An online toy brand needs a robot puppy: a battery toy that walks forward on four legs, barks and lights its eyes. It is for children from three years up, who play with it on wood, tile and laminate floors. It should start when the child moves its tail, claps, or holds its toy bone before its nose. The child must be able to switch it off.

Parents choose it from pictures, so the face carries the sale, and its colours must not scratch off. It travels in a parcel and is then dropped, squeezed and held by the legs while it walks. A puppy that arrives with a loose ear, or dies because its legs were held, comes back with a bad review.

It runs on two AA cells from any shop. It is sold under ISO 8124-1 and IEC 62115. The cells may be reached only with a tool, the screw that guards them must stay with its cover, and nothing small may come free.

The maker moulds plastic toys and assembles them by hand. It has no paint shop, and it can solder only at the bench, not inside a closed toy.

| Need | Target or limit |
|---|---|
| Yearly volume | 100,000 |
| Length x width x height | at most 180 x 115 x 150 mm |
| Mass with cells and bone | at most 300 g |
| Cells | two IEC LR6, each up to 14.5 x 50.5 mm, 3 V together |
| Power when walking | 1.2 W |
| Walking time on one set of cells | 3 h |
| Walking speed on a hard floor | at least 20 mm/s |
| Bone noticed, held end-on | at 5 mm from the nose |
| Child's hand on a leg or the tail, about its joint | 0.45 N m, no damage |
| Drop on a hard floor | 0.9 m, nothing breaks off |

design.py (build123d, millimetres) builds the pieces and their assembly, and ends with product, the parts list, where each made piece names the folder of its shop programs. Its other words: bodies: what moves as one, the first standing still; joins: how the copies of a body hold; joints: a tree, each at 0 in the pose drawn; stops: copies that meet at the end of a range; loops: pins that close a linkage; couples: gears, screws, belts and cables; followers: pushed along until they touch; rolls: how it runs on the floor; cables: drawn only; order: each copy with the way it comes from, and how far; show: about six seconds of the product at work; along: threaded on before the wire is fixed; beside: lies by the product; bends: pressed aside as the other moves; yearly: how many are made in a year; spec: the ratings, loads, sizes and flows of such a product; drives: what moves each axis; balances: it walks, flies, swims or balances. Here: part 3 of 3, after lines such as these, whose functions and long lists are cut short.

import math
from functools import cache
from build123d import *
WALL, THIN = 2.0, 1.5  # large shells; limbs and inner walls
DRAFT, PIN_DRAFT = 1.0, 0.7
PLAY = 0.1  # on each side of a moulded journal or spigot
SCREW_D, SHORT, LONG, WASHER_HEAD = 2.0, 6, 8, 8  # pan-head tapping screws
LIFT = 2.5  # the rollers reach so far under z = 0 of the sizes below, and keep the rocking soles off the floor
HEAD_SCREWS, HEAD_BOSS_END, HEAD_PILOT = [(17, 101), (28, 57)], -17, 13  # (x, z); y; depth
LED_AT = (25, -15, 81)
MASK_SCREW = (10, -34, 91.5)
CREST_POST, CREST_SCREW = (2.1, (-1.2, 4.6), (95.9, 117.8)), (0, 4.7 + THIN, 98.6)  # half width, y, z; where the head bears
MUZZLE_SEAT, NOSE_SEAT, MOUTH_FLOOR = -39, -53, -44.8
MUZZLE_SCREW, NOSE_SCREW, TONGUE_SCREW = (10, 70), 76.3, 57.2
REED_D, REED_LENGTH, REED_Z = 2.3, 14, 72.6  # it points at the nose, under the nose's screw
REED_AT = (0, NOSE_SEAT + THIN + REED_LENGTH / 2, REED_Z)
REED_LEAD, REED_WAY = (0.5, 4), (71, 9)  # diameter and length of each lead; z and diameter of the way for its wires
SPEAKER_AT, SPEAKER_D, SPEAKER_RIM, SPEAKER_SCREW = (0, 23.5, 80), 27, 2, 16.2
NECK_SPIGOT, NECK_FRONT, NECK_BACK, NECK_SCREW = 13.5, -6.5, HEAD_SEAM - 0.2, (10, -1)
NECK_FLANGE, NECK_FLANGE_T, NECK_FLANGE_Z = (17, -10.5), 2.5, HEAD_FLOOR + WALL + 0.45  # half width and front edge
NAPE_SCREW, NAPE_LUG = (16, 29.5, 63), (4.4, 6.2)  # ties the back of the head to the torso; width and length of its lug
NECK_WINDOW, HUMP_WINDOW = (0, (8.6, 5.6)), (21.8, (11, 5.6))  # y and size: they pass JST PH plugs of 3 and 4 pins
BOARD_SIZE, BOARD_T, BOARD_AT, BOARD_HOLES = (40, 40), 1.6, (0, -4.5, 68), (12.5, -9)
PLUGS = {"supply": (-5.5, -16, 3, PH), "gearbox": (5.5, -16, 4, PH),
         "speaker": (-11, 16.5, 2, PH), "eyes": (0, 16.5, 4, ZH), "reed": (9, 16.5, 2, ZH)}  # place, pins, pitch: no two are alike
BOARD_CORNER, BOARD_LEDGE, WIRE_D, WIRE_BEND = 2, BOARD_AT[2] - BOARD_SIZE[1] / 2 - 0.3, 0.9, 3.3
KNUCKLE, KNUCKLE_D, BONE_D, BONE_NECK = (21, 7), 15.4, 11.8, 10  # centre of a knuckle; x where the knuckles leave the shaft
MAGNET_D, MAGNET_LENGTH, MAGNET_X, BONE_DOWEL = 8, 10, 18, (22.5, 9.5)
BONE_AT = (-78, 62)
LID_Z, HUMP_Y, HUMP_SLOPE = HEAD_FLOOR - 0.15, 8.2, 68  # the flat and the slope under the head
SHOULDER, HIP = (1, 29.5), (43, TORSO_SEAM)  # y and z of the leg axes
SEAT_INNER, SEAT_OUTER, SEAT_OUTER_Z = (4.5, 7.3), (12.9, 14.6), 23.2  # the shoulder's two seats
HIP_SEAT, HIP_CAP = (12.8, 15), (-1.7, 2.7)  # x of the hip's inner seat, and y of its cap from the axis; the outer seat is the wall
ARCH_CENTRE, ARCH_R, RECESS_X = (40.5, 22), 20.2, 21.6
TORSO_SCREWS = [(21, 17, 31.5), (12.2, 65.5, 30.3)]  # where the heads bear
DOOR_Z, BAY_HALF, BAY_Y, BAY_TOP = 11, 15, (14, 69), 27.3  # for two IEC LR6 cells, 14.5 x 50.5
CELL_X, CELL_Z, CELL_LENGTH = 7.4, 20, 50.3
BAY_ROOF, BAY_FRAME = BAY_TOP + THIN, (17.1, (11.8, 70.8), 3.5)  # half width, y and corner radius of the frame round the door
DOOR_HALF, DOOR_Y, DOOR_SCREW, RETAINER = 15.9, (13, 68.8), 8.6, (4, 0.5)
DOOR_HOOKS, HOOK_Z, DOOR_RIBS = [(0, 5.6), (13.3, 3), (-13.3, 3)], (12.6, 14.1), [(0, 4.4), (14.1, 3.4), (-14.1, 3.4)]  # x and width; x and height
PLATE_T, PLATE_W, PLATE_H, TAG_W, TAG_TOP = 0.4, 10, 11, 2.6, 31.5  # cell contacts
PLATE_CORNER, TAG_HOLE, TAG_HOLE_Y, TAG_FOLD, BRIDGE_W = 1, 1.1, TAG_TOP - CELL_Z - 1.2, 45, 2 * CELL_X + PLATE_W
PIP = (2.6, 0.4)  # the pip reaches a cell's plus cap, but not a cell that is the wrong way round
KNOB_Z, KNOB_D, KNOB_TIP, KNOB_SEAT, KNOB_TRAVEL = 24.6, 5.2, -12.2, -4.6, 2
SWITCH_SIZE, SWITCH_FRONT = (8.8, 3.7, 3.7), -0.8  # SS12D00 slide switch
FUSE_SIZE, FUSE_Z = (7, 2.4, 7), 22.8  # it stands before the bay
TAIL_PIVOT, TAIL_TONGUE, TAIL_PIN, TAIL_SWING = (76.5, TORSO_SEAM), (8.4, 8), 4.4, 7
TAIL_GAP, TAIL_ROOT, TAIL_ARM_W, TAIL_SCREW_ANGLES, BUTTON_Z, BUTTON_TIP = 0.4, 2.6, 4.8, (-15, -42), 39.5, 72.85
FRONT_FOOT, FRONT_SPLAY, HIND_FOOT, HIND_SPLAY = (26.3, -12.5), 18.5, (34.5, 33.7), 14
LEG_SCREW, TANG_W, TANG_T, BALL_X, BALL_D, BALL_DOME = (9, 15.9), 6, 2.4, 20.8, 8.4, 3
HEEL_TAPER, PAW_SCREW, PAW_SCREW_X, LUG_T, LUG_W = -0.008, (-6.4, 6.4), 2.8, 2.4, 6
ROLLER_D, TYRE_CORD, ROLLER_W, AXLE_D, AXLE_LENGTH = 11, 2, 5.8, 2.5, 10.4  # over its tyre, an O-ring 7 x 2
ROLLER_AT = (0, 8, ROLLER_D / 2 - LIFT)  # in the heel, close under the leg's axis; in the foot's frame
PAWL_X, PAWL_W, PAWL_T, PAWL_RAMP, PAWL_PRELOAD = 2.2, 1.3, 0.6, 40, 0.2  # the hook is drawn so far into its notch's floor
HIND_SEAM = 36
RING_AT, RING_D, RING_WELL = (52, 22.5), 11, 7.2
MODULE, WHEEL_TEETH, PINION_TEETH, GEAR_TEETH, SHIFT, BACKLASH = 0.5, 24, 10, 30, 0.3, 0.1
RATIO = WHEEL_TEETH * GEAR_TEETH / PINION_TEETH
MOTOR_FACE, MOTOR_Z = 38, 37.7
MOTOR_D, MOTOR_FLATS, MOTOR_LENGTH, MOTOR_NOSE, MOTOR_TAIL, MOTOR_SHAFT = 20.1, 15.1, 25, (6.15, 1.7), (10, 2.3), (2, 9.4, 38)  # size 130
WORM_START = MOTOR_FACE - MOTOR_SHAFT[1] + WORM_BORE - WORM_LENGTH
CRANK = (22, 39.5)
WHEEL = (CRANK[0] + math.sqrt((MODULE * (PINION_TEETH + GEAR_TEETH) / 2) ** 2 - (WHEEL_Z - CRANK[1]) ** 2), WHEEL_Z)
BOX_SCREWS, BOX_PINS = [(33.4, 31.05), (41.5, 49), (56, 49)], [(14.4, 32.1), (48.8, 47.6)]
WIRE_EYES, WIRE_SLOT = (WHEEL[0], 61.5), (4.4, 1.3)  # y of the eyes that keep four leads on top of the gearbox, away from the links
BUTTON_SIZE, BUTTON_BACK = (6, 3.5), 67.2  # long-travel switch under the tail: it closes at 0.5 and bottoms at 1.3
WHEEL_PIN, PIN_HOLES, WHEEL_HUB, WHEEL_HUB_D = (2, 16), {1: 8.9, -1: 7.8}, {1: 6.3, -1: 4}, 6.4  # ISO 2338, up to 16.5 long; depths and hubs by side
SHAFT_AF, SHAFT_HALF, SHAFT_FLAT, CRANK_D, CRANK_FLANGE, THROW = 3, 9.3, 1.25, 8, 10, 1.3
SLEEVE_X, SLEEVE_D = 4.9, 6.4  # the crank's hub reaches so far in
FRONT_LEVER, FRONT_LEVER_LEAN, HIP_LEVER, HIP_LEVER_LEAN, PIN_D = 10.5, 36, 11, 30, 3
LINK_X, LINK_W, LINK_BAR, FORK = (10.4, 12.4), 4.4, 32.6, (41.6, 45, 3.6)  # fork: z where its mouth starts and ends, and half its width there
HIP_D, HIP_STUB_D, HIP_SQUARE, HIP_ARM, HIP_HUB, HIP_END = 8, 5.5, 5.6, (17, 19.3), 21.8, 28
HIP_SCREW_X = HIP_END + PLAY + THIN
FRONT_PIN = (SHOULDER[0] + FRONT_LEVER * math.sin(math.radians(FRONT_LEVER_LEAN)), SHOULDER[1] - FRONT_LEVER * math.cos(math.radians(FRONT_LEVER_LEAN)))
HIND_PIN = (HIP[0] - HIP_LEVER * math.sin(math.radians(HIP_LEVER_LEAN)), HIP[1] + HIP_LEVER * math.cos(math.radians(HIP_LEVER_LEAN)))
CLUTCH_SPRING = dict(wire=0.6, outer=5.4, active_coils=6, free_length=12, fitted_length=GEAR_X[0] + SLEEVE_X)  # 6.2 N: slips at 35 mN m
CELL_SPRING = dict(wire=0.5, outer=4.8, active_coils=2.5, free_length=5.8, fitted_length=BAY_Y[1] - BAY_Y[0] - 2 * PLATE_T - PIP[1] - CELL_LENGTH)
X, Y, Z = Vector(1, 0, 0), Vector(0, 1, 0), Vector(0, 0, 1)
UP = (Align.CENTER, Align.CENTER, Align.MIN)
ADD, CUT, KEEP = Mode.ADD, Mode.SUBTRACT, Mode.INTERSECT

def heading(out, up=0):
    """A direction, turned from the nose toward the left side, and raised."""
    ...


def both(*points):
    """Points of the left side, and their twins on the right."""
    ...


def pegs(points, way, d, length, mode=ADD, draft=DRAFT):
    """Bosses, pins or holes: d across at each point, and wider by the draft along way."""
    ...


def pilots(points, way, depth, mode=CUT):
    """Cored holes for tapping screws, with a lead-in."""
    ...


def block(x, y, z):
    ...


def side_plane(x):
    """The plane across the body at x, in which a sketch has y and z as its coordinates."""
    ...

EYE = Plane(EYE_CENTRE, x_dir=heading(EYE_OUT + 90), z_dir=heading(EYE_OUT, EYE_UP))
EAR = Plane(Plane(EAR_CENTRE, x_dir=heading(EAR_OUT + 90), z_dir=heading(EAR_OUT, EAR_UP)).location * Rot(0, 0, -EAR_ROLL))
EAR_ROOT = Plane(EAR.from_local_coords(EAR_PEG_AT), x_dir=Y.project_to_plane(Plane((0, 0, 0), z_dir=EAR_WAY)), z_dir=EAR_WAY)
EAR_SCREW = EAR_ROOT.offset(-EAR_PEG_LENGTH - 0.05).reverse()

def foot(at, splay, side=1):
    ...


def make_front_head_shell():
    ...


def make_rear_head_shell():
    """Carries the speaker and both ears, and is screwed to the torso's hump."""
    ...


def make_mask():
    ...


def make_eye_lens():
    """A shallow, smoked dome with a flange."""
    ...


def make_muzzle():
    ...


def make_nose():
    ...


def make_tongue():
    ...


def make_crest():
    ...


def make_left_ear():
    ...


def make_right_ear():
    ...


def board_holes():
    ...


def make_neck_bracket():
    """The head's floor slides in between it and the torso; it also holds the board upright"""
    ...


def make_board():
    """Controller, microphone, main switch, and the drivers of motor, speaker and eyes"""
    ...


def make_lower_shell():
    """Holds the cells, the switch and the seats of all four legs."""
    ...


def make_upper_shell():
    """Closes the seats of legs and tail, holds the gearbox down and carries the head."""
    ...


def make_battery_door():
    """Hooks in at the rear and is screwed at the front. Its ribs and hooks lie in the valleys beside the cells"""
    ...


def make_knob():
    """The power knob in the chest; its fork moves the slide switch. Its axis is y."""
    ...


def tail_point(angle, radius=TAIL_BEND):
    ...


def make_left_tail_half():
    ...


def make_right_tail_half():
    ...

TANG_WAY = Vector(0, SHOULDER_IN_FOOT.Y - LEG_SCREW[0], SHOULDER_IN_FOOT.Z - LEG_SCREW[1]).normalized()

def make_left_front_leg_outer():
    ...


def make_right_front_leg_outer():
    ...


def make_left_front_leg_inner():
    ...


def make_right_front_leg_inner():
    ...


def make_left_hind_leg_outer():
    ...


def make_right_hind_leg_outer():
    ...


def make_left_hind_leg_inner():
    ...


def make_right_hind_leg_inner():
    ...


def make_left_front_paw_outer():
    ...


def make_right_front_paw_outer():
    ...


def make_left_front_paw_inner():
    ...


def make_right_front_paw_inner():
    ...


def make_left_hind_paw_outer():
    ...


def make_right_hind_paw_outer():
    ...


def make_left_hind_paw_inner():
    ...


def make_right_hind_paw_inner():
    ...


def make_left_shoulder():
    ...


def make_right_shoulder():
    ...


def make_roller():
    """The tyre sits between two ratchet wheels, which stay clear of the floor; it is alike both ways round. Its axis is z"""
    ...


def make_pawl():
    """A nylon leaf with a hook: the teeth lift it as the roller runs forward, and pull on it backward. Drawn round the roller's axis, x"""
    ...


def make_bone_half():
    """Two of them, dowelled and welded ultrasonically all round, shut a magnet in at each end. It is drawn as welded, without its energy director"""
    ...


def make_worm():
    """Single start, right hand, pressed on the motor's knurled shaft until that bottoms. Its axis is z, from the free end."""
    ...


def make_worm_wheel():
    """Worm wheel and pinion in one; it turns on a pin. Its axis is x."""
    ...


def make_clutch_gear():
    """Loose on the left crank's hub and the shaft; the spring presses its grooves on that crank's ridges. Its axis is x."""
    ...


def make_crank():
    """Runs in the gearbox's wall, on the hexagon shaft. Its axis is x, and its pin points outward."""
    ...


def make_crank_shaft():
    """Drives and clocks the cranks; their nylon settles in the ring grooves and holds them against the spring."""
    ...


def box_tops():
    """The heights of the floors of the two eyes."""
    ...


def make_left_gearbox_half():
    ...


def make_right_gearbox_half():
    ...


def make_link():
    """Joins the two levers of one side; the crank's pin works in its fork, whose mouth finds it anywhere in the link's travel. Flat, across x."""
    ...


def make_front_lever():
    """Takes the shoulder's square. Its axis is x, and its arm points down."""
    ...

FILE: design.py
def make_hip_lever():
    """Two journals, one each side of its arm, and the square for a hind leg. Its axis is x, and its arm points up."""
    stub = HIP_SEAT[0] - 0.1
    with BuildPart() as lever:
        with BuildSketch(side_plane(HIP_ARM[0])):
            Circle(HIP_D / 2 + 1)
            SlotArc(Edge.make_line((0, 0), (0, HIP_LEVER)), 6)
        extrude(amount=HIP_ARM[1] - HIP_ARM[0])
        pegs([(stub, 0, 0)], X, HIP_STUB_D, HIP_ARM[0] - stub, draft=0)
        pegs([(HIP_ARM[1], 0, 0)], X, HIP_D, HIP_HUB - HIP_ARM[1], draft=0)
        with BuildSketch(side_plane(HIP_HUB)):
            RectangleRounded(HIP_SQUARE + 0.2, HIP_SQUARE + 0.2, 0.8)
        extrude(amount=HIP_END - HIP_HUB, taper=1)
        chamfer(lever.edges().group_by(Axis.X)[-1], 0.4)
        pegs([(LINK_X[1] + 0.2, 0, HIP_LEVER)], X, 4, HIP_ARM[0] - LINK_X[1] - 0.2)
        pegs([(LINK_X[0] - 0.1, 0, HIP_LEVER)], X, PIN_D, 3, draft=0)
        chamfer(lever.edges().sort_by(Axis.X)[0], 0.3)
        pilots([(HIP_END, 0, 0)], -X, LONG)
        pegs([(HIP_END - LONG + 0.1, 0, 0)], -X, 2, LONG)
    return lever.part


# ================================================================ cell contacts and springs
def contact_outline(width):
    """Corners (x, y, radius) of a flat contact with its tag; y points up from the cells' axes."""
    top, tip = BAY_TOP - CELL_Z, TAG_TOP - CELL_Z
    half = [(width / 2 - PLAY, top - PLATE_H, PLATE_CORNER), (width / 2 - PLAY, top, PLATE_CORNER), (TAG_W / 2, top, 0.25), (TAG_W / 2, tip, PLATE_CORNER / 2)]
    return [*half, *((-x, y, r) for x, y, r in reversed(half))]


def rounded(corners):
    """A sketch through corners (x, y, radius)."""
    with BuildSketch() as outline:
        Polygon(*(corner[:2] for corner in corners), align=None)
        for x, y, radius in corners:
            fillet(outline.vertices().sort_by_distance((x, y, 0))[0], radius)
    return outline.sketch


def contact(width, pips, folded):
    """A contact plate. Its tag is folded back over the bay's roof once it is in, and holds it there."""
    (pip_d, pip_h), fold, radius = PIP, BAY_ROOF - CELL_Z - 0.1, PLATE_T
    bend = math.radians(TAG_FOLD) * (radius + PLATE_T / 2)
    hinge_line = Axis((0, fold, -radius), -X)
    with BuildPart() as plate:
        extrude(rounded(contact_outline(width)), amount=PLATE_T)
        for z, mode in ((PLATE_T, ADD), (0, CUT)):
            with Locations(*((x, 0, z) for x in pips)):
                Cone(pip_d / 2 + pip_h, pip_d / 2, pip_h, align=UP, mode=mode)
        pegs([(0, TAG_HOLE_Y, 0)], Z, TAG_HOLE, PLATE_T, CUT, draft=0)
        if folded:
            tag = plate.part.split(Plane((0, fold + bend, 0), z_dir=Y))
            split(bisect_by=Plane((0, fold, 0), z_dir=-Y))
            revolve(plate.faces().sort_by(Axis.Y)[-1], hinge_line, TAG_FOLD)
            add(tag.translate(-Y * bend).rotate(hinge_line, TAG_FOLD))
    return plate.part


def make_cell_terminal(folded=True):
    """One pole of the battery; its lead is soldered to the tag."""
    return contact(PLATE_W, [0], folded)


def make_cell_bridge(folded=True):
    """Puts the two cells in series."""
    return contact(BRIDGE_W, [CELL_X, -CELL_X], folded)


def coil(sizes):
    with BuildPart() as spring:
        Cylinder(sizes["outer"] / 2, sizes["fitted_length"], align=UP)
        Cylinder(sizes["outer"] / 2 - sizes["wire"], sizes["fitted_length"], align=UP, mode=CUT)
    return spring.part


def make_cell_spring():
    return coil(CELL_SPRING)


def make_clutch_spring():
    return coil(CLUTCH_SPRING)


# ================================================================ bought parts
def tapping_screw(length, head_d=3.8):
    with BuildPart() as screw:
        with BuildSketch(Plane.XZ):
            washer = [(head_d / 2, 0.6), (1.9, 0.6)] if head_d > 3.8 else []
            Polygon((0, -length), (0.2, -length), (SCREW_D / 2, 1.6 - length), (SCREW_D / 2, 0), (head_d / 2, 0), *washer, (1.9, 0.95), (1.3, 1.65), (0, 1.65), align=None)
        revolve(axis=Axis.Z)
        with BuildSketch(Plane.XY.offset(1.65)):
            Rectangle(2, 0.45)
            Rectangle(0.45, 2)
        extrude(amount=-1, mode=CUT)
    return screw.part

def make_motor_can():
    with BuildPart() as can:
        with BuildSketch():
            Circle(MOTOR_D / 2)
            Rectangle(MOTOR_D, MOTOR_FLATS, mode=KEEP)
        extrude(amount=-MOTOR_LENGTH)
        pegs([(0, 0, 0)], Z, *MOTOR_NOSE, draft=0)
        pegs([(0, 0, -MOTOR_LENGTH)], -Z, *MOTOR_TAIL, draft=0)
        with Locations((0, 0, -11)):
            Cylinder(6.5, 16, mode=CUT)
        pegs([(0, 0, -MOTOR_LENGTH - 3)], Z, MOTOR_SHAFT[0] + 0.06, 33, CUT, draft=0)
    return can.part


def make_motor_rotor():
    with BuildPart() as rotor:
        pegs([(0, 0, MOTOR_SHAFT[1])], -Z, MOTOR_SHAFT[0], MOTOR_SHAFT[2], draft=0)
        with Locations((0, 0, -11)):
            Cylinder(6.2, 15.7)
    return rotor.part


def make_cell():
    with BuildPart() as cell:
        Cylinder(7.15, CELL_LENGTH - 1.2, align=UP)
        chamfer(cell.edges().filter_by(GeomType.CIRCLE), 0.4)
        Cylinder(2.55, CELL_LENGTH, align=UP)
    return cell.part


def make_slide_switch():
    with BuildPart() as switch:
        Box(*SWITCH_SIZE, align=(Align.CENTER, Align.MIN, Align.CENTER))
        add(block((-1.5 - KNOB_TRAVEL / 2, 1.5 + KNOB_TRAVEL / 2), (0.4, 2), (-1.1, 1.1)), mode=CUT)
        add(block((-0.85 - KNOB_TRAVEL / 2, 0.85 + KNOB_TRAVEL / 2), (0, 1), (-0.8, 0.8)), mode=CUT)
        with Locations(*((x, SWITCH_SIZE[1] + 1.2, 0) for x in (-2.5, 0, 2.5))):
            Box(0.5, 2.4, 0.4)
    return switch.part


def make_slide_switch_handle():
    with BuildPart() as handle:
        add([block((-1.5, 1.5), (0.45, 1.95), (-1.05, 1.05)), block((-0.75, 0.75), (-2, 0.5), (-0.75, 0.75))])
    return handle.part


def make_tail_switch():
    with BuildPart() as switch:
        Box(BUTTON_SIZE[0], *BUTTON_SIZE, align=UP)
        pegs([(0, 0, 0.4)], Z, 4.1, 2.7, CUT, draft=0)
        pegs([(0, 0, 1)], Z, 3.1, 3, CUT, draft=0)
    return switch.part


def make_tail_switch_stem():
    with BuildPart() as stem:
        pegs([(0, 0, 1.7)], Z, 4, 1.4, draft=0)
        pegs([(0, 0, 1.7)], Z, 3, BUTTON_TIP - BUTTON_BACK - 1.7, draft=0)
        fillet(stem.edges().sort_by(Axis.Z)[-1], 0.8)
    return stem.part


def make_led():
    with BuildPart() as led:
        Cylinder(2.5, 8.6, align=UP)
        fillet(led.edges().sort_by(Axis.Z)[-1], 2.45)
        Cylinder(2.9, 1, align=UP)
        with Locations((1.27, 0, -2), (-1.27, 0, -2)):
            Box(0.5, 0.5, 4)
    return led.part


def make_speaker():
    with BuildPart() as speaker:
        with BuildSketch(Plane.XZ):
            r = SPEAKER_D / 2
            Polygon((0, 1.2), (5, 1.6), (r - 1.2, 0.4), (r - 1.2, 0), (r, 0), (r, SPEAKER_RIM), (r - 1.6, SPEAKER_RIM), (7.5, 4.2), (6.5, 4.2), (6.5, 7), (0, 7), align=None)
        revolve(axis=Axis.Z)
    return speaker.part


def make_reed_switch():
    with BuildPart() as reed:
        Cylinder(REED_D / 2, REED_LENGTH)
        fillet(reed.edges().filter_by(GeomType.CIRCLE), 0.7)
        Cylinder(REED_LEAD[0] / 2, REED_LENGTH + 2 * REED_LEAD[1])
    return reed.part


def make_fuse():
    with BuildPart() as fuse:
        Box(*FUSE_SIZE, align=(Align.CENTER, Align.MAX, Align.MIN))
        fillet(fuse.edges().filter_by(Axis.Y), 1.5)
    return fuse.part


def make_tyre():
    with BuildPart() as tyre:
        Torus((ROLLER_D - TYRE_CORD) / 2, TYRE_CORD / 2)
    return tyre.part


def make_magnet():
    """Magnetised across its diameter, with the north pole toward x."""
    with BuildPart() as magnet:
        Cylinder(MAGNET_D / 2, MAGNET_LENGTH, align=UP)
        chamfer(magnet.edges().filter_by(GeomType.CIRCLE), 0.2)
    return magnet.part


def make_short_screw():
    return tapping_screw(SHORT)


def make_long_screw():
    return tapping_screw(LONG)


def make_washer_screw():
    return tapping_screw(SHORT, WASHER_HEAD)


def make_retainer():
    with BuildPart() as washer:
        Cylinder(RETAINER[0] / 2, RETAINER[1], align=UP)
        Cylinder(SCREW_D / 2 + 0.02, RETAINER[1], align=UP, mode=CUT)
    return washer.part


def make_wheel_pin():
    with BuildPart() as pin:
        Cylinder(WHEEL_PIN[0] / 2, WHEEL_PIN[1], align=UP)
        chamfer(pin.edges().filter_by(GeomType.CIRCLE), 0.2)
    return pin.part


# ================================================================ places
def at(point, z_dir, x_dir=None):
    return Plane(tuple(point), x_dir=x_dir, z_dir=z_dir).location


def twin(plane):
    """The place of the right-hand piece that mirrors the one on this plane."""
    (a, b, c), (u, v, w), (x, y, z) = plane.x_dir, plane.z_dir, plane.origin
    return at((-x, y, z), (-u, v, w), (a, -b, -c))


def across(x, axis):
    return Pos(x, *axis)


STAND, SIDES = Pos(0, 0, LIFT), (1, -1)
FRONT_FEET = [foot(FRONT_FOOT, FRONT_SPLAY, side) for side in SIDES]
HIND_FEET = [foot(HIND_FOOT, HIND_SPLAY, side) for side in SIDES]
FEET = [(place, side) for feet in (FRONT_FEET, HIND_FEET) for place, side in zip(feet, SIDES)]
ROLLERS = [(place * Pos(ROLLER_AT)).position for place, _ in FEET]
PAWLS = [p + X * side * PAWL_X for p, (_, side) in zip(ROLLERS, FEET)]
CELL_FRONT, CELL_REAR = BAY_Y[0] + PLATE_T, BAY_Y[1] - PLATE_T
KNOB_OFF = -KNOB_TRAVEL / 2
BOARD = at(BOARD_AT, Y, -X)
FUSE = Pos(0, BAY_Y[0] - THIN - (BAY_ROOF - FUSE_Z) * math.tan(math.radians(DRAFT)), FUSE_Z) * Rot(-DRAFT, 0, 0)
BONE = Pos(*BONE_AT, KNUCKLE_D / 2) * Rot(0, 0, 90)

if __name__ == "__main__":
    short_screw, long_screw, washer_screw = make_short_screw(), make_long_screw(), make_washer_screw()
    eye, led, roller, pawl, link, crank, cell = make_eye_lens(), make_led(), make_roller(), make_pawl(), make_link(), make_crank(), make_cell()
    front_lever, hip_lever, terminal, cell_spring = make_front_lever(), make_hip_lever(), make_cell_terminal(), make_cell_spring()
    tyre, bone_half, magnet = make_tyre(), make_bone_half(), make_magnet()
    motor_place, button_place = at((0, MOTOR_FACE, MOTOR_Z), -Y, X), at((0, BUTTON_BACK, BUTTON_Z), Y, X)
    assembly = Compound(children=[
        STAND * make_lower_shell(),  # Lower shell-1
        STAND * make_upper_shell(),  # Upper shell-1
        *[STAND * at(p, -Z) * long_screw for p in both(*TORSO_SCREWS)],  # Torso screw
        STAND * make_battery_door(),  # Battery door-1
        STAND * at((0, DOOR_SCREW, DOOR_Z + THIN + 0.3), -Z) * long_screw,  # Door screw-1
        STAND * Pos(0, DOOR_SCREW, DOOR_Z + THIN + 1.8) * make_retainer(),  # Retaining washer-1
        STAND * at((CELL_X, CELL_FRONT + PIP[1] + CELL_LENGTH, CELL_Z), -Y) * cell,  # Cell-1
        STAND * at((-CELL_X, CELL_REAR - PIP[1] - CELL_LENGTH, CELL_Z), Y) * cell,  # Cell-2
        *[STAND * at(p, Y, -X) * terminal for p in both((CELL_X, BAY_Y[0], CELL_Z))],  # Cell terminal
        STAND * at((0, BAY_Y[1], CELL_Z), -Y, X) * make_cell_bridge(),  # Cell bridge-1
        STAND * at((CELL_X, CELL_REAR, CELL_Z), -Y) * cell_spring,  # Cell spring-1
        STAND * at((-CELL_X, CELL_FRONT, CELL_Z), Y) * cell_spring,  # Cell spring-2
        STAND * FUSE * make_fuse(),  # Fuse-1
        STAND * Pos(0, SWITCH_FRONT, KNOB_Z) * make_slide_switch(),  # Power switch-1
        STAND * Pos(KNOB_OFF, SWITCH_FRONT, KNOB_Z) * make_slide_switch_handle(),  # Power switch handle-1
        STAND * Pos(KNOB_OFF, 0, KNOB_Z) * make_knob(),  # Knob-1
        STAND * make_left_tail_half(),  # Left tail half-1
        STAND * make_right_tail_half(),  # Right tail half-1
        *[STAND * at((-THIN, *tail_point(angle)), -X) * short_screw for angle in TAIL_SCREW_ANGLES],  # Tail screw
        STAND * button_place * make_tail_switch(),  # Tail switch-1
        STAND * button_place * make_tail_switch_stem(),  # Tail switch stem-1
        STAND * make_left_gearbox_half(),  # Left gearbox half-1
        STAND * make_right_gearbox_half(),  # Right gearbox half-1
        *[STAND * at((-THIN, y, z), -X) * short_screw for y, z in BOX_SCREWS],  # Gearbox screw
        STAND * motor_place * make_motor_can(),  # Motor-1
        STAND * motor_place * make_motor_rotor(),  # Motor rotor-1
        STAND * at((0, WORM_START, MOTOR_Z), Y, Z) * make_worm(),  # Worm-1
        STAND * at((PIN_HOLES[1], *WHEEL), -X) * make_wheel_pin(),  # Wheel pin-1
        STAND * across(0, WHEEL) * make_worm_wheel(),  # Worm wheel-1
        STAND * across(0, CRANK) * make_clutch_gear(),  # Clutch gear-1
        STAND * at((-SLEEVE_X, *CRANK), X) * make_clutch_spring(),  # Clutch spring-1
        STAND * across(0, CRANK) * Rot(90, 0, 0) * make_crank_shaft(),  # Crank shaft-1
        *[STAND * across(0, CRANK) * Rot(0, 0, turn) * crank for turn in (0, 180)],  # Crank
        *[STAND * Pos(side * sum(LINK_X) / 2, 0, 0) * link for side in SIDES],  # Link
        *[STAND * across(0, SHOULDER) * Rot(FRONT_LEVER_LEAN, 0, turn) * front_lever for turn in (0, 180)],  # Front lever
        *[STAND * across(0, HIP) * Rot(HIP_LEVER_LEAN, 0, turn) * hip_lever for turn in (0, 180)],  # Hip lever
        STAND * make_left_shoulder(),  # Left shoulder-1
        STAND * make_right_shoulder(),  # Right shoulder-1
        *[STAND * at((side * (SEAT_INNER[0] + 0.2), *SHOULDER), -X * side) * long_screw for side in SIDES],  # Shoulder screw
        STAND * FRONT_FEET[0] * make_left_front_leg_outer(),  # Left front leg outer-1
        STAND * FRONT_FEET[0] * make_left_front_leg_inner(),  # Left front leg inner-1
        STAND * FRONT_FEET[1] * make_right_front_leg_outer(),  # Right front leg outer-1
        STAND * FRONT_FEET[1] * make_right_front_leg_inner(),  # Right front leg inner-1
        *[STAND * place * at((-side * (TANG_T + THIN), *LEG_SCREW), -X * side) * long_screw for place, side in FEET[:2]],  # Leg screw
        STAND * make_left_hind_leg_outer(),  # Left hind leg outer-1
        STAND * make_left_hind_leg_inner(),  # Left hind leg inner-1
        STAND * make_right_hind_leg_outer(),  # Right hind leg outer-1
        STAND * make_right_hind_leg_inner(),  # Right hind leg inner-1
        *[STAND * at((side * HIP_SCREW_X, *HIP), X * side) * long_screw for side in SIDES],  # Hip screw
        *[STAND * at((side * (HIND_SEAM + THIN), *RING_AT), X * side) * long_screw for side in SIDES],  # Thigh screw
        STAND * FRONT_FEET[0] * make_left_front_paw_outer(),  # Left front paw outer-1
        STAND * FRONT_FEET[0] * make_left_front_paw_inner(),  # Left front paw inner-1
        STAND * FRONT_FEET[1] * make_right_front_paw_outer(),  # Right front paw outer-1
        STAND * FRONT_FEET[1] * make_right_front_paw_inner(),  # Right front paw inner-1
        STAND * HIND_FEET[0] * make_left_hind_paw_outer(),  # Left hind paw outer-1
        STAND * HIND_FEET[0] * make_left_hind_paw_inner(),  # Left hind paw inner-1
        STAND * HIND_FEET[1] * make_right_hind_paw_outer(),  # Right hind paw outer-1
        STAND * HIND_FEET[1] * make_right_hind_paw_inner(),  # Right hind paw inner-1
        *[STAND * place * at((-side * PAW_SCREW_X, *PAW_SCREW), -X * side) * long_screw for place, side in FEET],  # Paw screw
        *[STAND * at(p, X, Y) * roller for p in ROLLERS],  # Roller
        *[STAND * at(p, X, Y) * tyre for p in ROLLERS],  # Tyre
        *[STAND * Pos(p) * pawl for p in PAWLS],  # Pawl
        STAND * make_neck_bracket(),  # Neck bracket-1
        *[STAND * at(p, -Z) * long_screw for p in both((*NECK_SCREW, LID_Z - WALL))],  # Neck screw
        STAND * BOARD * make_board(),  # Board-1
        *[STAND * at(Vector(p) + Y * BOARD_T, Y) * short_screw for p in board_holes()],  # Board screw
        STAND * make_front_head_shell(),  # Front head shell-1
        STAND * make_rear_head_shell(),  # Rear head shell-1
        *[STAND * at(p, Y) * long_screw for p in both(*((x, HEAD_BOSS_END + THIN, z) for x, z in HEAD_SCREWS))],  # Head screw
        *[STAND * at(p, Y) * short_screw for p in both(NAPE_SCREW)],  # Nape screw
        STAND * make_mask(),  # Mask-1
        *[STAND * at(p, Y) * short_screw for p in both(MASK_SCREW)],  # Mask screw
        *[STAND * place * eye for place in (EYE.location, twin(EYE))],  # Eye lens
        *[STAND * at(Vector(p) + Y, -Y, X) * led for p in both(LED_AT)],  # Eye LED
        STAND * make_muzzle(),  # Muzzle-1
        *[STAND * at(p, Y) * short_screw for p in both((MUZZLE_SCREW[0], MUZZLE_SEAT + THIN, MUZZLE_SCREW[1]))],  # Muzzle screw
        STAND * make_nose(),  # Nose-1
        STAND * at((0, NOSE_SEAT + THIN, NOSE_SCREW), Y) * short_screw,  # Nose screw-1
        STAND * make_tongue(),  # Tongue-1
        STAND * at((0, MOUTH_FLOOR + 3, TONGUE_SCREW), Y) * short_screw,  # Tongue screw-1
        STAND * at(REED_AT, Y) * make_reed_switch(),  # Reed switch-1
        STAND * make_crest(),  # Crest-1
        STAND * at(CREST_SCREW, Y) * short_screw,  # Crest screw-1
        STAND * EAR.location * make_left_ear(),  # Left ear-1
        STAND * twin(EAR) * make_right_ear(),  # Right ear-1
        *[STAND * place * washer_screw for place in (EAR_SCREW.location, twin(EAR_SCREW))],  # Ear screw
        STAND * at(SPEAKER_AT, -Y) * make_speaker(),  # Speaker-1
        *[STAND * at(p, -Y) * washer_screw for p in both((SPEAKER_SCREW, SPEAKER_AT[1] - SPEAKER_RIM, SPEAKER_AT[2]))],  # Speaker screw
        *[BONE * Rot(turn, 0, 0) * bone_half for turn in (180, 0)],  # Bone half
        *[BONE * Rot(0, 0, turn) * at((MAGNET_X, -MAGNET_LENGTH / 2, 0), Y, X) * magnet for turn in (0, 180)],  # Bone magnet
    ])


# ================================================================ product
WHITE, TURQUOISE, GREY, BLACK, RED = (f"{colour} plastic" for colour in ("#f6f6f4", "#12bfd0", "#85858d", "#111111", "#e01818"))
NAMES = ("Left", "Right")
MOULDINGS = [
    ("ABS", WHITE, ["Front head shell", "Rear head shell", "Neck bracket"]),
    ("ABS", WHITE, [f"{side} {end} leg {half}" for side in NAMES for end in ("front", "hind") for half in ("outer", "inner")]),
    ("ABS", TURQUOISE, [f"{side} {end} paw {half}" for side in NAMES for end in ("front", "hind") for half in ("outer", "inner")]),
    ("ABS", TURQUOISE, ["Mask", "Crest", "Knob", "Left tail half", "Right tail half"]),
    ("ABS", GREY, ["Lower shell", "Upper shell", "Battery door", "Left ear", "Right ear", "Muzzle", "Bone half"]),
    ("ABS", BLACK, ["Nose"]),
    ("ABS", RED, ["Tongue"]),
    ("PC", "#2b2a24 plastic", ["Eye lens"]),  # smoked, and the lamp shines through it; this is its colour when dark
    ("acetal (POM)", WHITE, ["Left gearbox half", "Right gearbox half", "Worm", "Clutch gear", "Roller"]),
    ("PA6", WHITE, ["Worm wheel", "Crank", "Pawl"]),
    ("PA6-GF30", WHITE, ["Front lever", "Hip lever"]),  # these and the next bear a child's 0.45 N m on a leg, which the clutch can't shed near dead centre
    ("PBT-GF30", WHITE, ["Link", "Left shoulder", "Right shoulder"]),
]
OTHERS = [("FR4", "green plastic", ["Board"]), ("free-cutting steel 11SMnPb30", "steel", ["Crank shaft"]), ("steel DC01", "nickel", ["Cell terminal", "Cell bridge"]),
          ("spring steel", "nickel", ["Cell spring"]), ("spring steel", "steel", ["Clutch spring"])]
TRAITS = {"Cell terminal": {"set": True}, "Cell bridge": {"set": True}, "Pawl": {"flexible": True}}
MOTOR_RPM, STRIDE = 10000, 14  # running free; mm walked for each turn of the cranks: the legs' 19, less the play of links and ratchets
MOTOR = f"brushed DC motor 130, 3 V 1 W, {MOTOR_RPM} rpm, with knurled shaft and suppression capacitor"


def copies(name, *numbers):
    return [f"{name}-{k}" for k in numbers or (1,)]


def put(names, way=None, travel=30):
    names = [names] if isinstance(names, str) else names
    return {"put": names} if way is None else {"put": names, "from": list(way), "travel": travel}


def group(name, *steps):
    return {"group": name, "steps": list(steps)}


def standing(point):
    return list(Vector(point) + STAND.position)


def hinge(name, moves, point, on="frame", axis=X, **more):
    return {"name": name, "type": "hinge", "on": on, "moves": moves, "at": standing(point), "axis": list(axis), **more}


def wire(colour, *points):
    return {"d": WIRE_D, "finish": f"{colour} plastic", "through": [["frame", standing(p)] for p in points]}


def socket_pin(name, number):
    """The place of one pin of a socket, on the board."""
    x, y, pins, pitch = PLUGS[name]
    return x + (number - (pins + 1) / 2) * pitch, y


def plug(name, number, side=Vector()):
    """The way into one pin of a socket on the board; a wire that comes from one side turns in a loop."""
    pin = (BOARD * Pos(*socket_pin(name, number), BOARD_T)).position
    turns = [math.radians(angle) for angle in ((180, 135, 90, 45, 0) if side.length else (0,))]
    return [*(pin + Y * (8 + WIRE_BEND * math.sin(t)) + side * WIRE_BEND * (1 - math.cos(t)) for t in turns), pin + Y * 0.3]


def neck(x):
    """A way up through the neck's window."""
    return [(x, NECK_WINDOW[0] - 0.5, z) for z in (LID_Z - WALL, NECK_FLANGE_Z + NECK_FLANGE_T - 1)]


def spine(x):
    """A way along the top of the gearbox, through its two eyes, and out of the hump's window into the head."""
    (front, rear), (high, low) = WIRE_EYES, (z + WIRE_SLOT[1] / 2 for z in box_tops())
    return [(x, y, z) for y, z in ((rear + 1.3, low), (rear - 1.3, low), (58.6, 50.2), (56, 52), (41.5, 52.6), (35.5, 54.2), (front + 1.5, high), (front - 1.5, high),
                                   (HUMP_WINDOW[0] + 1.6, 57), (HUMP_WINDOW[0] - 0.6, 61.2), (17.5, 63), (13.8, 60.5), (10.5, 54))]


def sided(side, *points):
    return [(side * x, y, z) for x, y, z in points]


bodies = {
    "frame": ["Lower shell-1"],
    "rotor": ["Motor rotor-1", "Worm-1"],
    "worm wheel": ["Worm wheel-1"],
    "crank": ["Crank shaft-1", "Crank-1", "Crank-2", "Clutch gear-1", "Clutch spring-1"],  # the gear slips on the shaft when a leg is held
    "tail": ["Left tail half-1", "Right tail half-1", "Tail screw-1", "Tail screw-2"],
    "tail switch": ["Tail switch stem-1"],
    "knob": ["Knob-1", "Power switch handle-1"],
}
joints = [
    hinge("walk", "crank", (0, *CRANK)),
    hinge("worm wheel", "worm wheel", (0, *WHEEL)),
    hinge("motor", "rotor", (0, MOTOR_FACE, MOTOR_Z), axis=Y),
    hinge("tail", "tail", (0, *TAIL_PIVOT), range=[0, TAIL_SWING]),
    {"name": "tail switch", "type": "slide", "on": "frame", "moves": "tail switch", "at": standing((0, BUTTON_TIP, BUTTON_Z)), "axis": [0, -1, 0], "range": [0, 1.3]},
    {"name": "power", "type": "slide", "on": "frame", "moves": "knob", "at": standing((KNOB_OFF, SWITCH_FRONT, KNOB_Z)), "axis": [1, 0, 0], "range": [0, KNOB_TRAVEL],
     "holds_by": ["Power switch handle-1", "Power switch-1"]},
]
followers = [{"joint": "tail switch", "between": ["Tail switch stem-1", "Left tail half-1"], "toward": -1}]
loops, wheels, paw_joins, lever_steps, leg_steps = [], [], [], [], []
# Shoulders and hips have no range of their own: crank and link swing them about 8 degrees each way. The two cranks are in step, so the
# four rollers stay in one plane, and the pair that pushes always carries half the weight.
for k, (Side, side) in enumerate(zip(NAMES, SIDES), 1):
    name, out, x = Side.lower(), X * side, side * sum(LINK_X) / 2
    bodies[f"{name} link"] = [f"Link-{k}"]
    joints += [hinge(f"{name} shoulder", f"{name} front leg", (side * SEAT_OUTER[0], *SHOULDER)),
               hinge(f"{name} link", f"{name} link", (x, *FRONT_PIN), on=f"{name} front leg"),
               hinge(f"{name} hip", f"{name} hind leg", (side * RECESS_X, *HIP))]
    loops += [{"between": [f"{name} link", f"{name} hind leg"], "at": standing((x, *HIND_PIN)), "axis": [1, 0, 0]},
              {"between": [f"{name} link", "crank"], "type": "slot", "at": standing((x, CRANK[0], CRANK[1] + THROW)), "axis": [1, 0, 0], "along": [0, 0, 1]}]
    # One gripper holds the shoulder's ball and one the hip's square; the link is caught between their levers while both go down into their seats.
    lever_steps += [group(f"{name} levers", put(f"Front lever-{k}"), put(f"Link-{k}", out), put(f"{Side} shoulder-1", out), put(f"Shoulder screw-{k}", -out),
                          put(f"Hip lever-{k}", out)), put(f"@{name} levers", Z, 50)]
    for end, n, splay, drive in (("front", k, FRONT_SPLAY, [f"{Side} shoulder-1", f"Front lever-{k}", f"Shoulder screw-{k}", f"Leg screw-{k}"]),
                                 ("hind", k + 2, HIND_SPLAY, [f"Hip lever-{k}", f"Hip screw-{k}", f"Thigh screw-{k}"])):
        leg, paw, roller, paw_out = f"{Side} {end} leg", f"{Side} {end} paw", f"{name} {end} roller", out.rotate(Axis.Z, side * splay)
        bodies[leg.lower()] = [f"{piece} {half}-1" for piece in (leg, paw) for half in ("outer", "inner")] + [f"Paw screw-{n}", f"Pawl-{n}", *drive]
        bodies[roller] = [f"Roller-{n}", f"Tyre-{n}"]
        joints.append(hinge(roller, roller, ROLLERS[n - 1], on=leg.lower()))
        wheels.append([roller, f"Tyre-{n}"])
        paw_joins += [[f"Tyre-{n}", f"Roller-{n}", "press"], *([f"Pawl-{n}", f"{paw} {half}-1", "press"] for half in ("outer", "inner"))]
        leg_steps += [group(roller, put(f"Roller-{n}"), {"put": [f"Tyre-{n}"], "in_place": "opened"}),
                      group(paw.lower(), put(f"{paw} inner-1"), put(f"@{roller}", paw_out), put(f"Pawl-{n}", paw_out), put(f"{paw} outer-1", paw_out), put(f"Paw screw-{n}", -paw_out))]
        if end == "front":
            leg_steps += [group(leg.lower(), put(f"@{paw.lower()}"), put(f"{leg} outer-1", paw_out), put(f"{leg} inner-1", -paw_out)),
                          put(f"@{leg.lower()}", -TANG_WAY.rotate(Axis.Z, side * splay)), put(f"Leg screw-{k}", -paw_out, 14)]
        else:
            leg_steps += [put(step, out) for step in (f"{leg} inner-1", f"Hip screw-{k}", f"@{paw.lower()}", f"{leg} outer-1", f"Thigh screw-{k}")]

# Gears, cranks, links, journals and the knob's wings are greased as they go in; rollers and pawls stay dry.
ear_ways = [EAR_ROOT.z_dir, Plane(twin(EAR_ROOT)).z_dir]
order = [
    put("Lower shell-1"),
    group("minus contact", put("Cell terminal-2"), put("Cell spring-2", Y)),
    group("bridge contact", put("Cell bridge-1"), put("Cell spring-1", -Y)),
    put("Cell terminal-1", -Z), put("@minus contact", -Z), put("@bridge contact", -Z),
    {"put": ["Knob-1"], "path": [[-KNOB_OFF, 0, 0], [0, KNOB_SEAT - KNOB_TIP + 0.4, 0], [0, 0, 25]]},
    put(["Power switch-1", "Power switch handle-1"], Z), put("Fuse-1", Z),
    *lever_steps,
    group("tail", put("Left tail half-1"), put("Right tail half-1", -X), put(copies("Tail screw", 1, 2), -X)),
    put("@tail", Z, 40),
    group("motor", put(["Motor-1", "Motor rotor-1"]), put("Worm-1", -Y)),
    group("gearbox", put("Left gearbox half-1"), put("Crank-1", -X), put("Crank shaft-1", -X), put("Clutch gear-1", -X), put("Clutch spring-1", -X),
          put("@motor", -X), put("Wheel pin-1", -X), put("Worm wheel-1", -X), put("Crank-2", -X), put(["Tail switch-1", "Tail switch stem-1"], -X),
          put("Right gearbox half-1", -X), put(copies("Gearbox screw", 1, 2, 3), -X)),
    put("@gearbox", Z, 40),
    group("neck", put("Neck bracket-1"), put("Board-1", Y), put(copies("Board screw", 1, 2), Y)),
    group("back", put("Upper shell-1"), put("@neck", Z), put(copies("Neck screw", 1, 2), -Z)),
    put("@back", Z, 50),
    put(copies("Torso screw", 1, 2, 3, 4), -Z),
    group("back of the head", put("Rear head shell-1"),
          *[step for k, (Side, way) in enumerate(zip(NAMES, ear_ways), 1) for step in (put(f"{Side} ear-1", way), put(f"Ear screw-{k}", -way, 8))],
          put("Speaker-1", -Y, 50), put(copies("Speaker screw", 1, 2), -Y, 50)),
    group("muzzle", put("Muzzle-1"), put(["Nose-1", "Tongue-1"], -Y), put(["Nose screw-1", "Tongue screw-1"], Y), put("Reed switch-1", Y)),
    group("goggles", put("Mask-1"), put("Eye lens-1", -EYE.z_dir, 12), put("Eye lens-2", -Plane(twin(EYE)).z_dir, 12)),
    group("face", put("Front head shell-1"), put("@muzzle", -Y), put(copies("Muzzle screw", 1, 2), Y, 60), put("@goggles", -Y, 60),
          put(copies("Mask screw", 1, 2), Y, 60), put(copies("Eye LED", 1, 2), Y, 40)),
    put("@back of the head", Z, 60), put(copies("Nape screw", 1, 2), Y),
    put("@face", heading(0, DRAFT), 50), put(copies("Head screw", 1, 2, 3, 4), Y, 60), put("Crest-1", Z), put("Crest screw-1", Y, 40),
    *leg_steps,
    put(copies("Cell", 1, 2), -Z),
    put("Retaining washer-1", -Z),  # it is pushed on the screw in the loose door, and the three go on as one
    {"put": ["Battery door-1"], "turn": {"at": standing((0, BAY_Y[1] + 0.2, HOOK_Z[0])), "axis": [1, 0, 0], "angle": 8}, "path": [[0, -2, -0.2], [0, 0, -15]]},
    put("Door screw-1", -Z),
    group("bone", put("Bone half-1"), put(copies("Bone magnet", 1, 2), Z), put("Bone half-2", Z)),
    put("@bone", Z),
]

# One rail: 3 V from two AA cells in series, 0.4 A when walking and 1.1 A as the motor starts, in 28 AWG wire. The resettable fuse (750 mA)
# sits at the plus tag, ahead of every lead. On J1 the MOSFET Q3 (4 A) breaks the plus lead; the slide switch, the stop, only carries its gate's 15 uA.
# Motor: MOSFET Q1 with flyback diode D1, and the tail switch: input, both on J2. Speaker: MOSFET Q5 with diode D2, on J3.
# Eye LEDs: transistor Q4 and 68 ohms each, on J4. Reed switch: input on J5. The microphone sits on the board. There is no brake or encoder.
# Each harness is soldered to its module on the bench. The plugs J1 and J2 go up through their windows as the torso closes, and draw the slack
# after them; all five are plugged in on the open board, before the head goes round it. The slack in the head and the plugs' housings aren't drawn
plus_tag, minus_tag = both((CELL_X, BAY_Y[0] - 1.2, TAG_TOP - TAG_W / 2 - 0.6))
fuse_legs = [(FUSE * Pos(x, -FUSE_SIZE[1] / 2, FUSE_SIZE[2])).position for x in (2, -2)]
switch_pins = [(x, SWITCH_FRONT + SWITCH_SIZE[1] + 2.5, KNOB_Z) for x in (0, 2.5)]
reed_tips = [Vector(REED_AT) - Y * side * (REED_LENGTH / 2 + REED_LEAD[1]) for side in SIDES]
reed_leads = {1: [reed_tips[0] + X * 0.5, *((x, y, REED_Z) for x, y in ((1.4, -52.5), (1.7, -50), (1.7, -44), (1.7, -37))), (0.6, -30, 75)],
              -1: [reed_tips[1], (-1.4, -29.5, 74.6)]}  # the front wire is lapped on its lead, and runs back beside the glass
cables = [
    wire("red", plus_tag, (5.6, 11.6, 31.4), (3.4, 11.2, 31.6), fuse_legs[0]),
    wire("red", fuse_legs[1], (-1.4, 10, 32.2), (0.6, 6.5, 33.2), (2, 2.2, 33.4), *neck(2), (5.4, 1.6, 45), *plug("supply", 1, -Z)),
    wire("black", minus_tag, (-5.4, 10.2, 31), (-2.6, 6, 32), (-0.4, 1.8, 33), *neck(0.4), (3.6, 1.8, 45), *plug("supply", 2, -Z)),
    wire("black", minus_tag, (-5.8, 9.6, 29.2), (-2.4, 8, 26), switch_pins[0]),
    wire("white", switch_pins[1], (2.3, 7.4, 25.8), (1.6, 7.4, 28.6), (0.4, 4, 30.4), (-1.3, 0, 32.4), *neck(-1.2), (1.6, 2, 45), *plug("supply", 3, -Z)),
]

for number, side, colour in ((1, 1, "red"), (2, -1, "black")):
    cables += [
        wire(colour, *sided(side, (9, MOTOR_FACE + MOTOR_LENGTH - 1.5, MOTOR_Z + 5.2), (8.8, 63.2, 46), (5.6, 65, 48.2), (2.6, 64.6, 47.9)),
             *spine(1.6 * side), *plug("gearbox", 2.5 - 1.5 * side)),
        wire("yellow", *sided(side, (BUTTON_SIZE[0] / 2 + 0.3, BUTTON_BACK + 1.3, BUTTON_Z), (6, 68.5, 40.6), (6.2, 68.4, 43.6), (3.4, 67.6, 45.8), (1, 65.4, 47.4)),
             *spine(0.55 * side), *plug("gearbox", 2.5 - 0.5 * side)),
        wire("blue", (8.5 * side, SPEAKER_AT[1] - 4.3, SPEAKER_AT[2]), (9 * side, 15.5, SPEAKER_AT[2] + 1), (6 + 5 * side, 11, SPEAKER_AT[2] + 3 - side), *plug("speaker", number)),
        wire("green", *reed_leads[side], (side - 6, -16, 87), (side * 0.8 - 9, -4, 91), *plug("reed", number, Z)),
        *[wire(colour, (x + 1.27 * side, y + 5.2, z), (x * 0.9 + side, -6.5, z + 5 + side * outward), (x * 0.6, -4, 92.4 + 0.6 * side * outward), (x * 0.25, 0, 93.4 + 0.6 * side * outward),
               *plug("eyes", number + 1 - outward, Z)) for (x, y, z), outward in zip(both(LED_AT), SIDES)],
    ]

product = {
    "name": "Robot puppy toy",
    "yearly": 100000,
    "pieces": {
        **{name: {"folder": name.lower().replace(" ", "_"), "material": material, "finish": finish, **TRAITS.get(name, {})}
           for material, finish, names in MOULDINGS + OTHERS for name in names},
        **{f"{name} screw": {"bought": f"TAPPING 2x{SHORT}"} for name in ("Tail", "Gearbox", "Board", "Mask", "Muzzle", "Nose", "Tongue", "Crest", "Nape")},
        **{f"{name} screw": {"bought": f"TAPPING 2x{LONG}"} for name in ("Door", "Torso", "Neck", "Shoulder", "Leg", "Hip", "Thigh", "Paw", "Head")},
        **{f"{name} screw": {"bought": f"washer-head tapping screw 2x{SHORT}, head {WASHER_HEAD}", "material": "steel", "finish": "zinc steel", "grams": 0.3,
                             "threads": [{"male": True, "d": SCREW_D, "pitch": -0.9, "from": [0, 0, 0], "to": [0, 0, -SHORT]}]} for name in ("Speaker", "Ear")},
        # Keeps the door's screw captive. Its bore is 1.7 and grips the thread; it is drawn as the screw has opened it
        "Retaining washer": {"bought": "retaining washer for captive 2 mm screws, 4 x 0.5", "material": "PA6", "finish": WHITE, "grams": 0.01},
        "Cell": {"bought": "CELL AA", "grams": 23},
        "Eye LED": {"bought": "LED 5", "finish": "#ffc040 plastic"},
        "Wheel pin": {"bought": f"ISO2338 {WHEEL_PIN[0]}x{WHEEL_PIN[1]}"},
        "Tyre": {"bought": f"ORING {ROLLER_D - 2 * TYRE_CORD}x{TYRE_CORD}"},
        # Each is glued in with its north pole toward its own end of the bone; a magnet in the nest turns it so.
        "Bone magnet": {"bought": f"neodymium magnet {MAGNET_D} x {MAGNET_LENGTH}, N35, diametrically magnetised", "material": "magnet NdFeB", "finish": "steel", "grams": 3.8},
        "Fuse": {"bought": "resettable fuse (PTC), radial, 6 V 750 mA", "material": "bakelite", "finish": "#d8b020 plastic", "grams": 0.2},
        "Motor": {"bought": MOTOR, "material": "steel", "finish": "zinc steel", "grams": 10},
        "Motor rotor": {"bought": MOTOR, "material": "steel", "finish": "steel", "grams": 6},
        "Power switch": {"bought": "slide switch SS12D00, 50 V 0.5 A", "material": "steel", "finish": "steel", "grams": 0.4},
        "Power switch handle": {"bought": "slide switch SS12D00, 50 V 0.5 A", "material": "acetal (POM)", "finish": BLACK, "grams": 0.05},
        "Tail switch": {"bought": "push button switch 6x6, long travel, 12 V 50 mA, sprung", "material": "PA6", "finish": BLACK, "grams": 0.2},
        "Tail switch stem": {"bought": "push button switch 6x6, long travel, 12 V 50 mA, sprung", "material": "PA6", "finish": BLACK, "grams": 0.05},
        "Reed switch": {"bought": "reed switch 2 x 14, normally open, 10 to 15 AT", "material": "glass", "finish": "clear", "grams": 0.15},
        "Speaker": {"bought": "speaker 27 mm 8 ohm 0.25 W", "material": "steel", "finish": "zinc steel", "grams": 5},
    },
    "bodies": bodies,
    "joins": [["Worm-1", "Motor rotor-1", "press"], ["Crank-1", "Crank shaft-1", "press"], ["Crank-2", "Crank shaft-1", "press"],
              *[[copy, "Front head shell-1", "glue"] for copy in copies("Eye LED", 1, 2) + copies("Eye lens", 1, 2)],
              ["Reed switch-1", "Muzzle-1", "glue"], ["Power switch-1", "Lower shell-1", "glue"], ["Fuse-1", "Lower shell-1", "glue"],
              *paw_joins, ["Bone half-1", "Bone half-2", "weld"],
              *[[copy, "Bone half-1", "glue"] for copy in copies("Bone magnet", 1, 2)],
              *[[copy, "Lower shell-1", "stake"] for copy in copies("Cell terminal", 1, 2) + copies("Cell bridge")],
              ["Cell spring-1", "Cell bridge-1", "solder"], ["Cell spring-2", "Cell terminal-2", "solder"]],
    "joints": joints,
    "loops": loops,
    "couples": [{"follows": "worm wheel", "drive": "motor", "ratio": -1 / WHEEL_TEETH, "between": ["Worm wheel-1", "Worm-1"]},
                {"follows": "walk", "drive": "worm wheel", "ratio": -PINION_TEETH / GEAR_TEETH, "between": ["Clutch gear-1", "Worm wheel-1"]}],
    "bends": [[f"Pawl-{n}", f"Roller-{n}"] for n in (1, 2, 3, 4)],
    "followers": followers,
    "stops": [{"joint": "tail", "at": 0, "between": ["Left tail half-1", "Lower shell-1"]}, {"joint": "tail", "at": TAIL_SWING, "between": ["Left tail half-1", "Upper shell-1"]}],
    "drives": [{"joint": "motor", "by": ["Motor-1", "Motor rotor-1"], "rated": 0.001, "peak": 0.0025, "speed": MOTOR_RPM * 6}],  # cranks: 139 rpm free, 115 walking, 26 mN m
    "rolls": {"along": [0, -1, 0], "wheels": wheels},
    "balances": True,
    "beside": copies("Bone half", 1, 2) + copies("Bone magnet", 1, 2),
    "cables": cables,
    "order": order,
    "show": [{"move": {"power": KNOB_TRAVEL}, "seconds": 0.5}, {"light": True, "seconds": 0.5},
             {"move": {"tail": TAIL_SWING}, "seconds": 0.4}, {"move": {"tail": 0}, "seconds": 0.3},
             {"move": {"motor": 8 * 360 * RATIO, "roll": 8 * STRIDE}, "seconds": 4.2, "steady": True}],
    "spec": {"grams": 240 + 13, "volts": 3, "watts": 1.2, "run_hours": 3},  # the masses of the puppy with its cells, and of the bone, are estimates
}
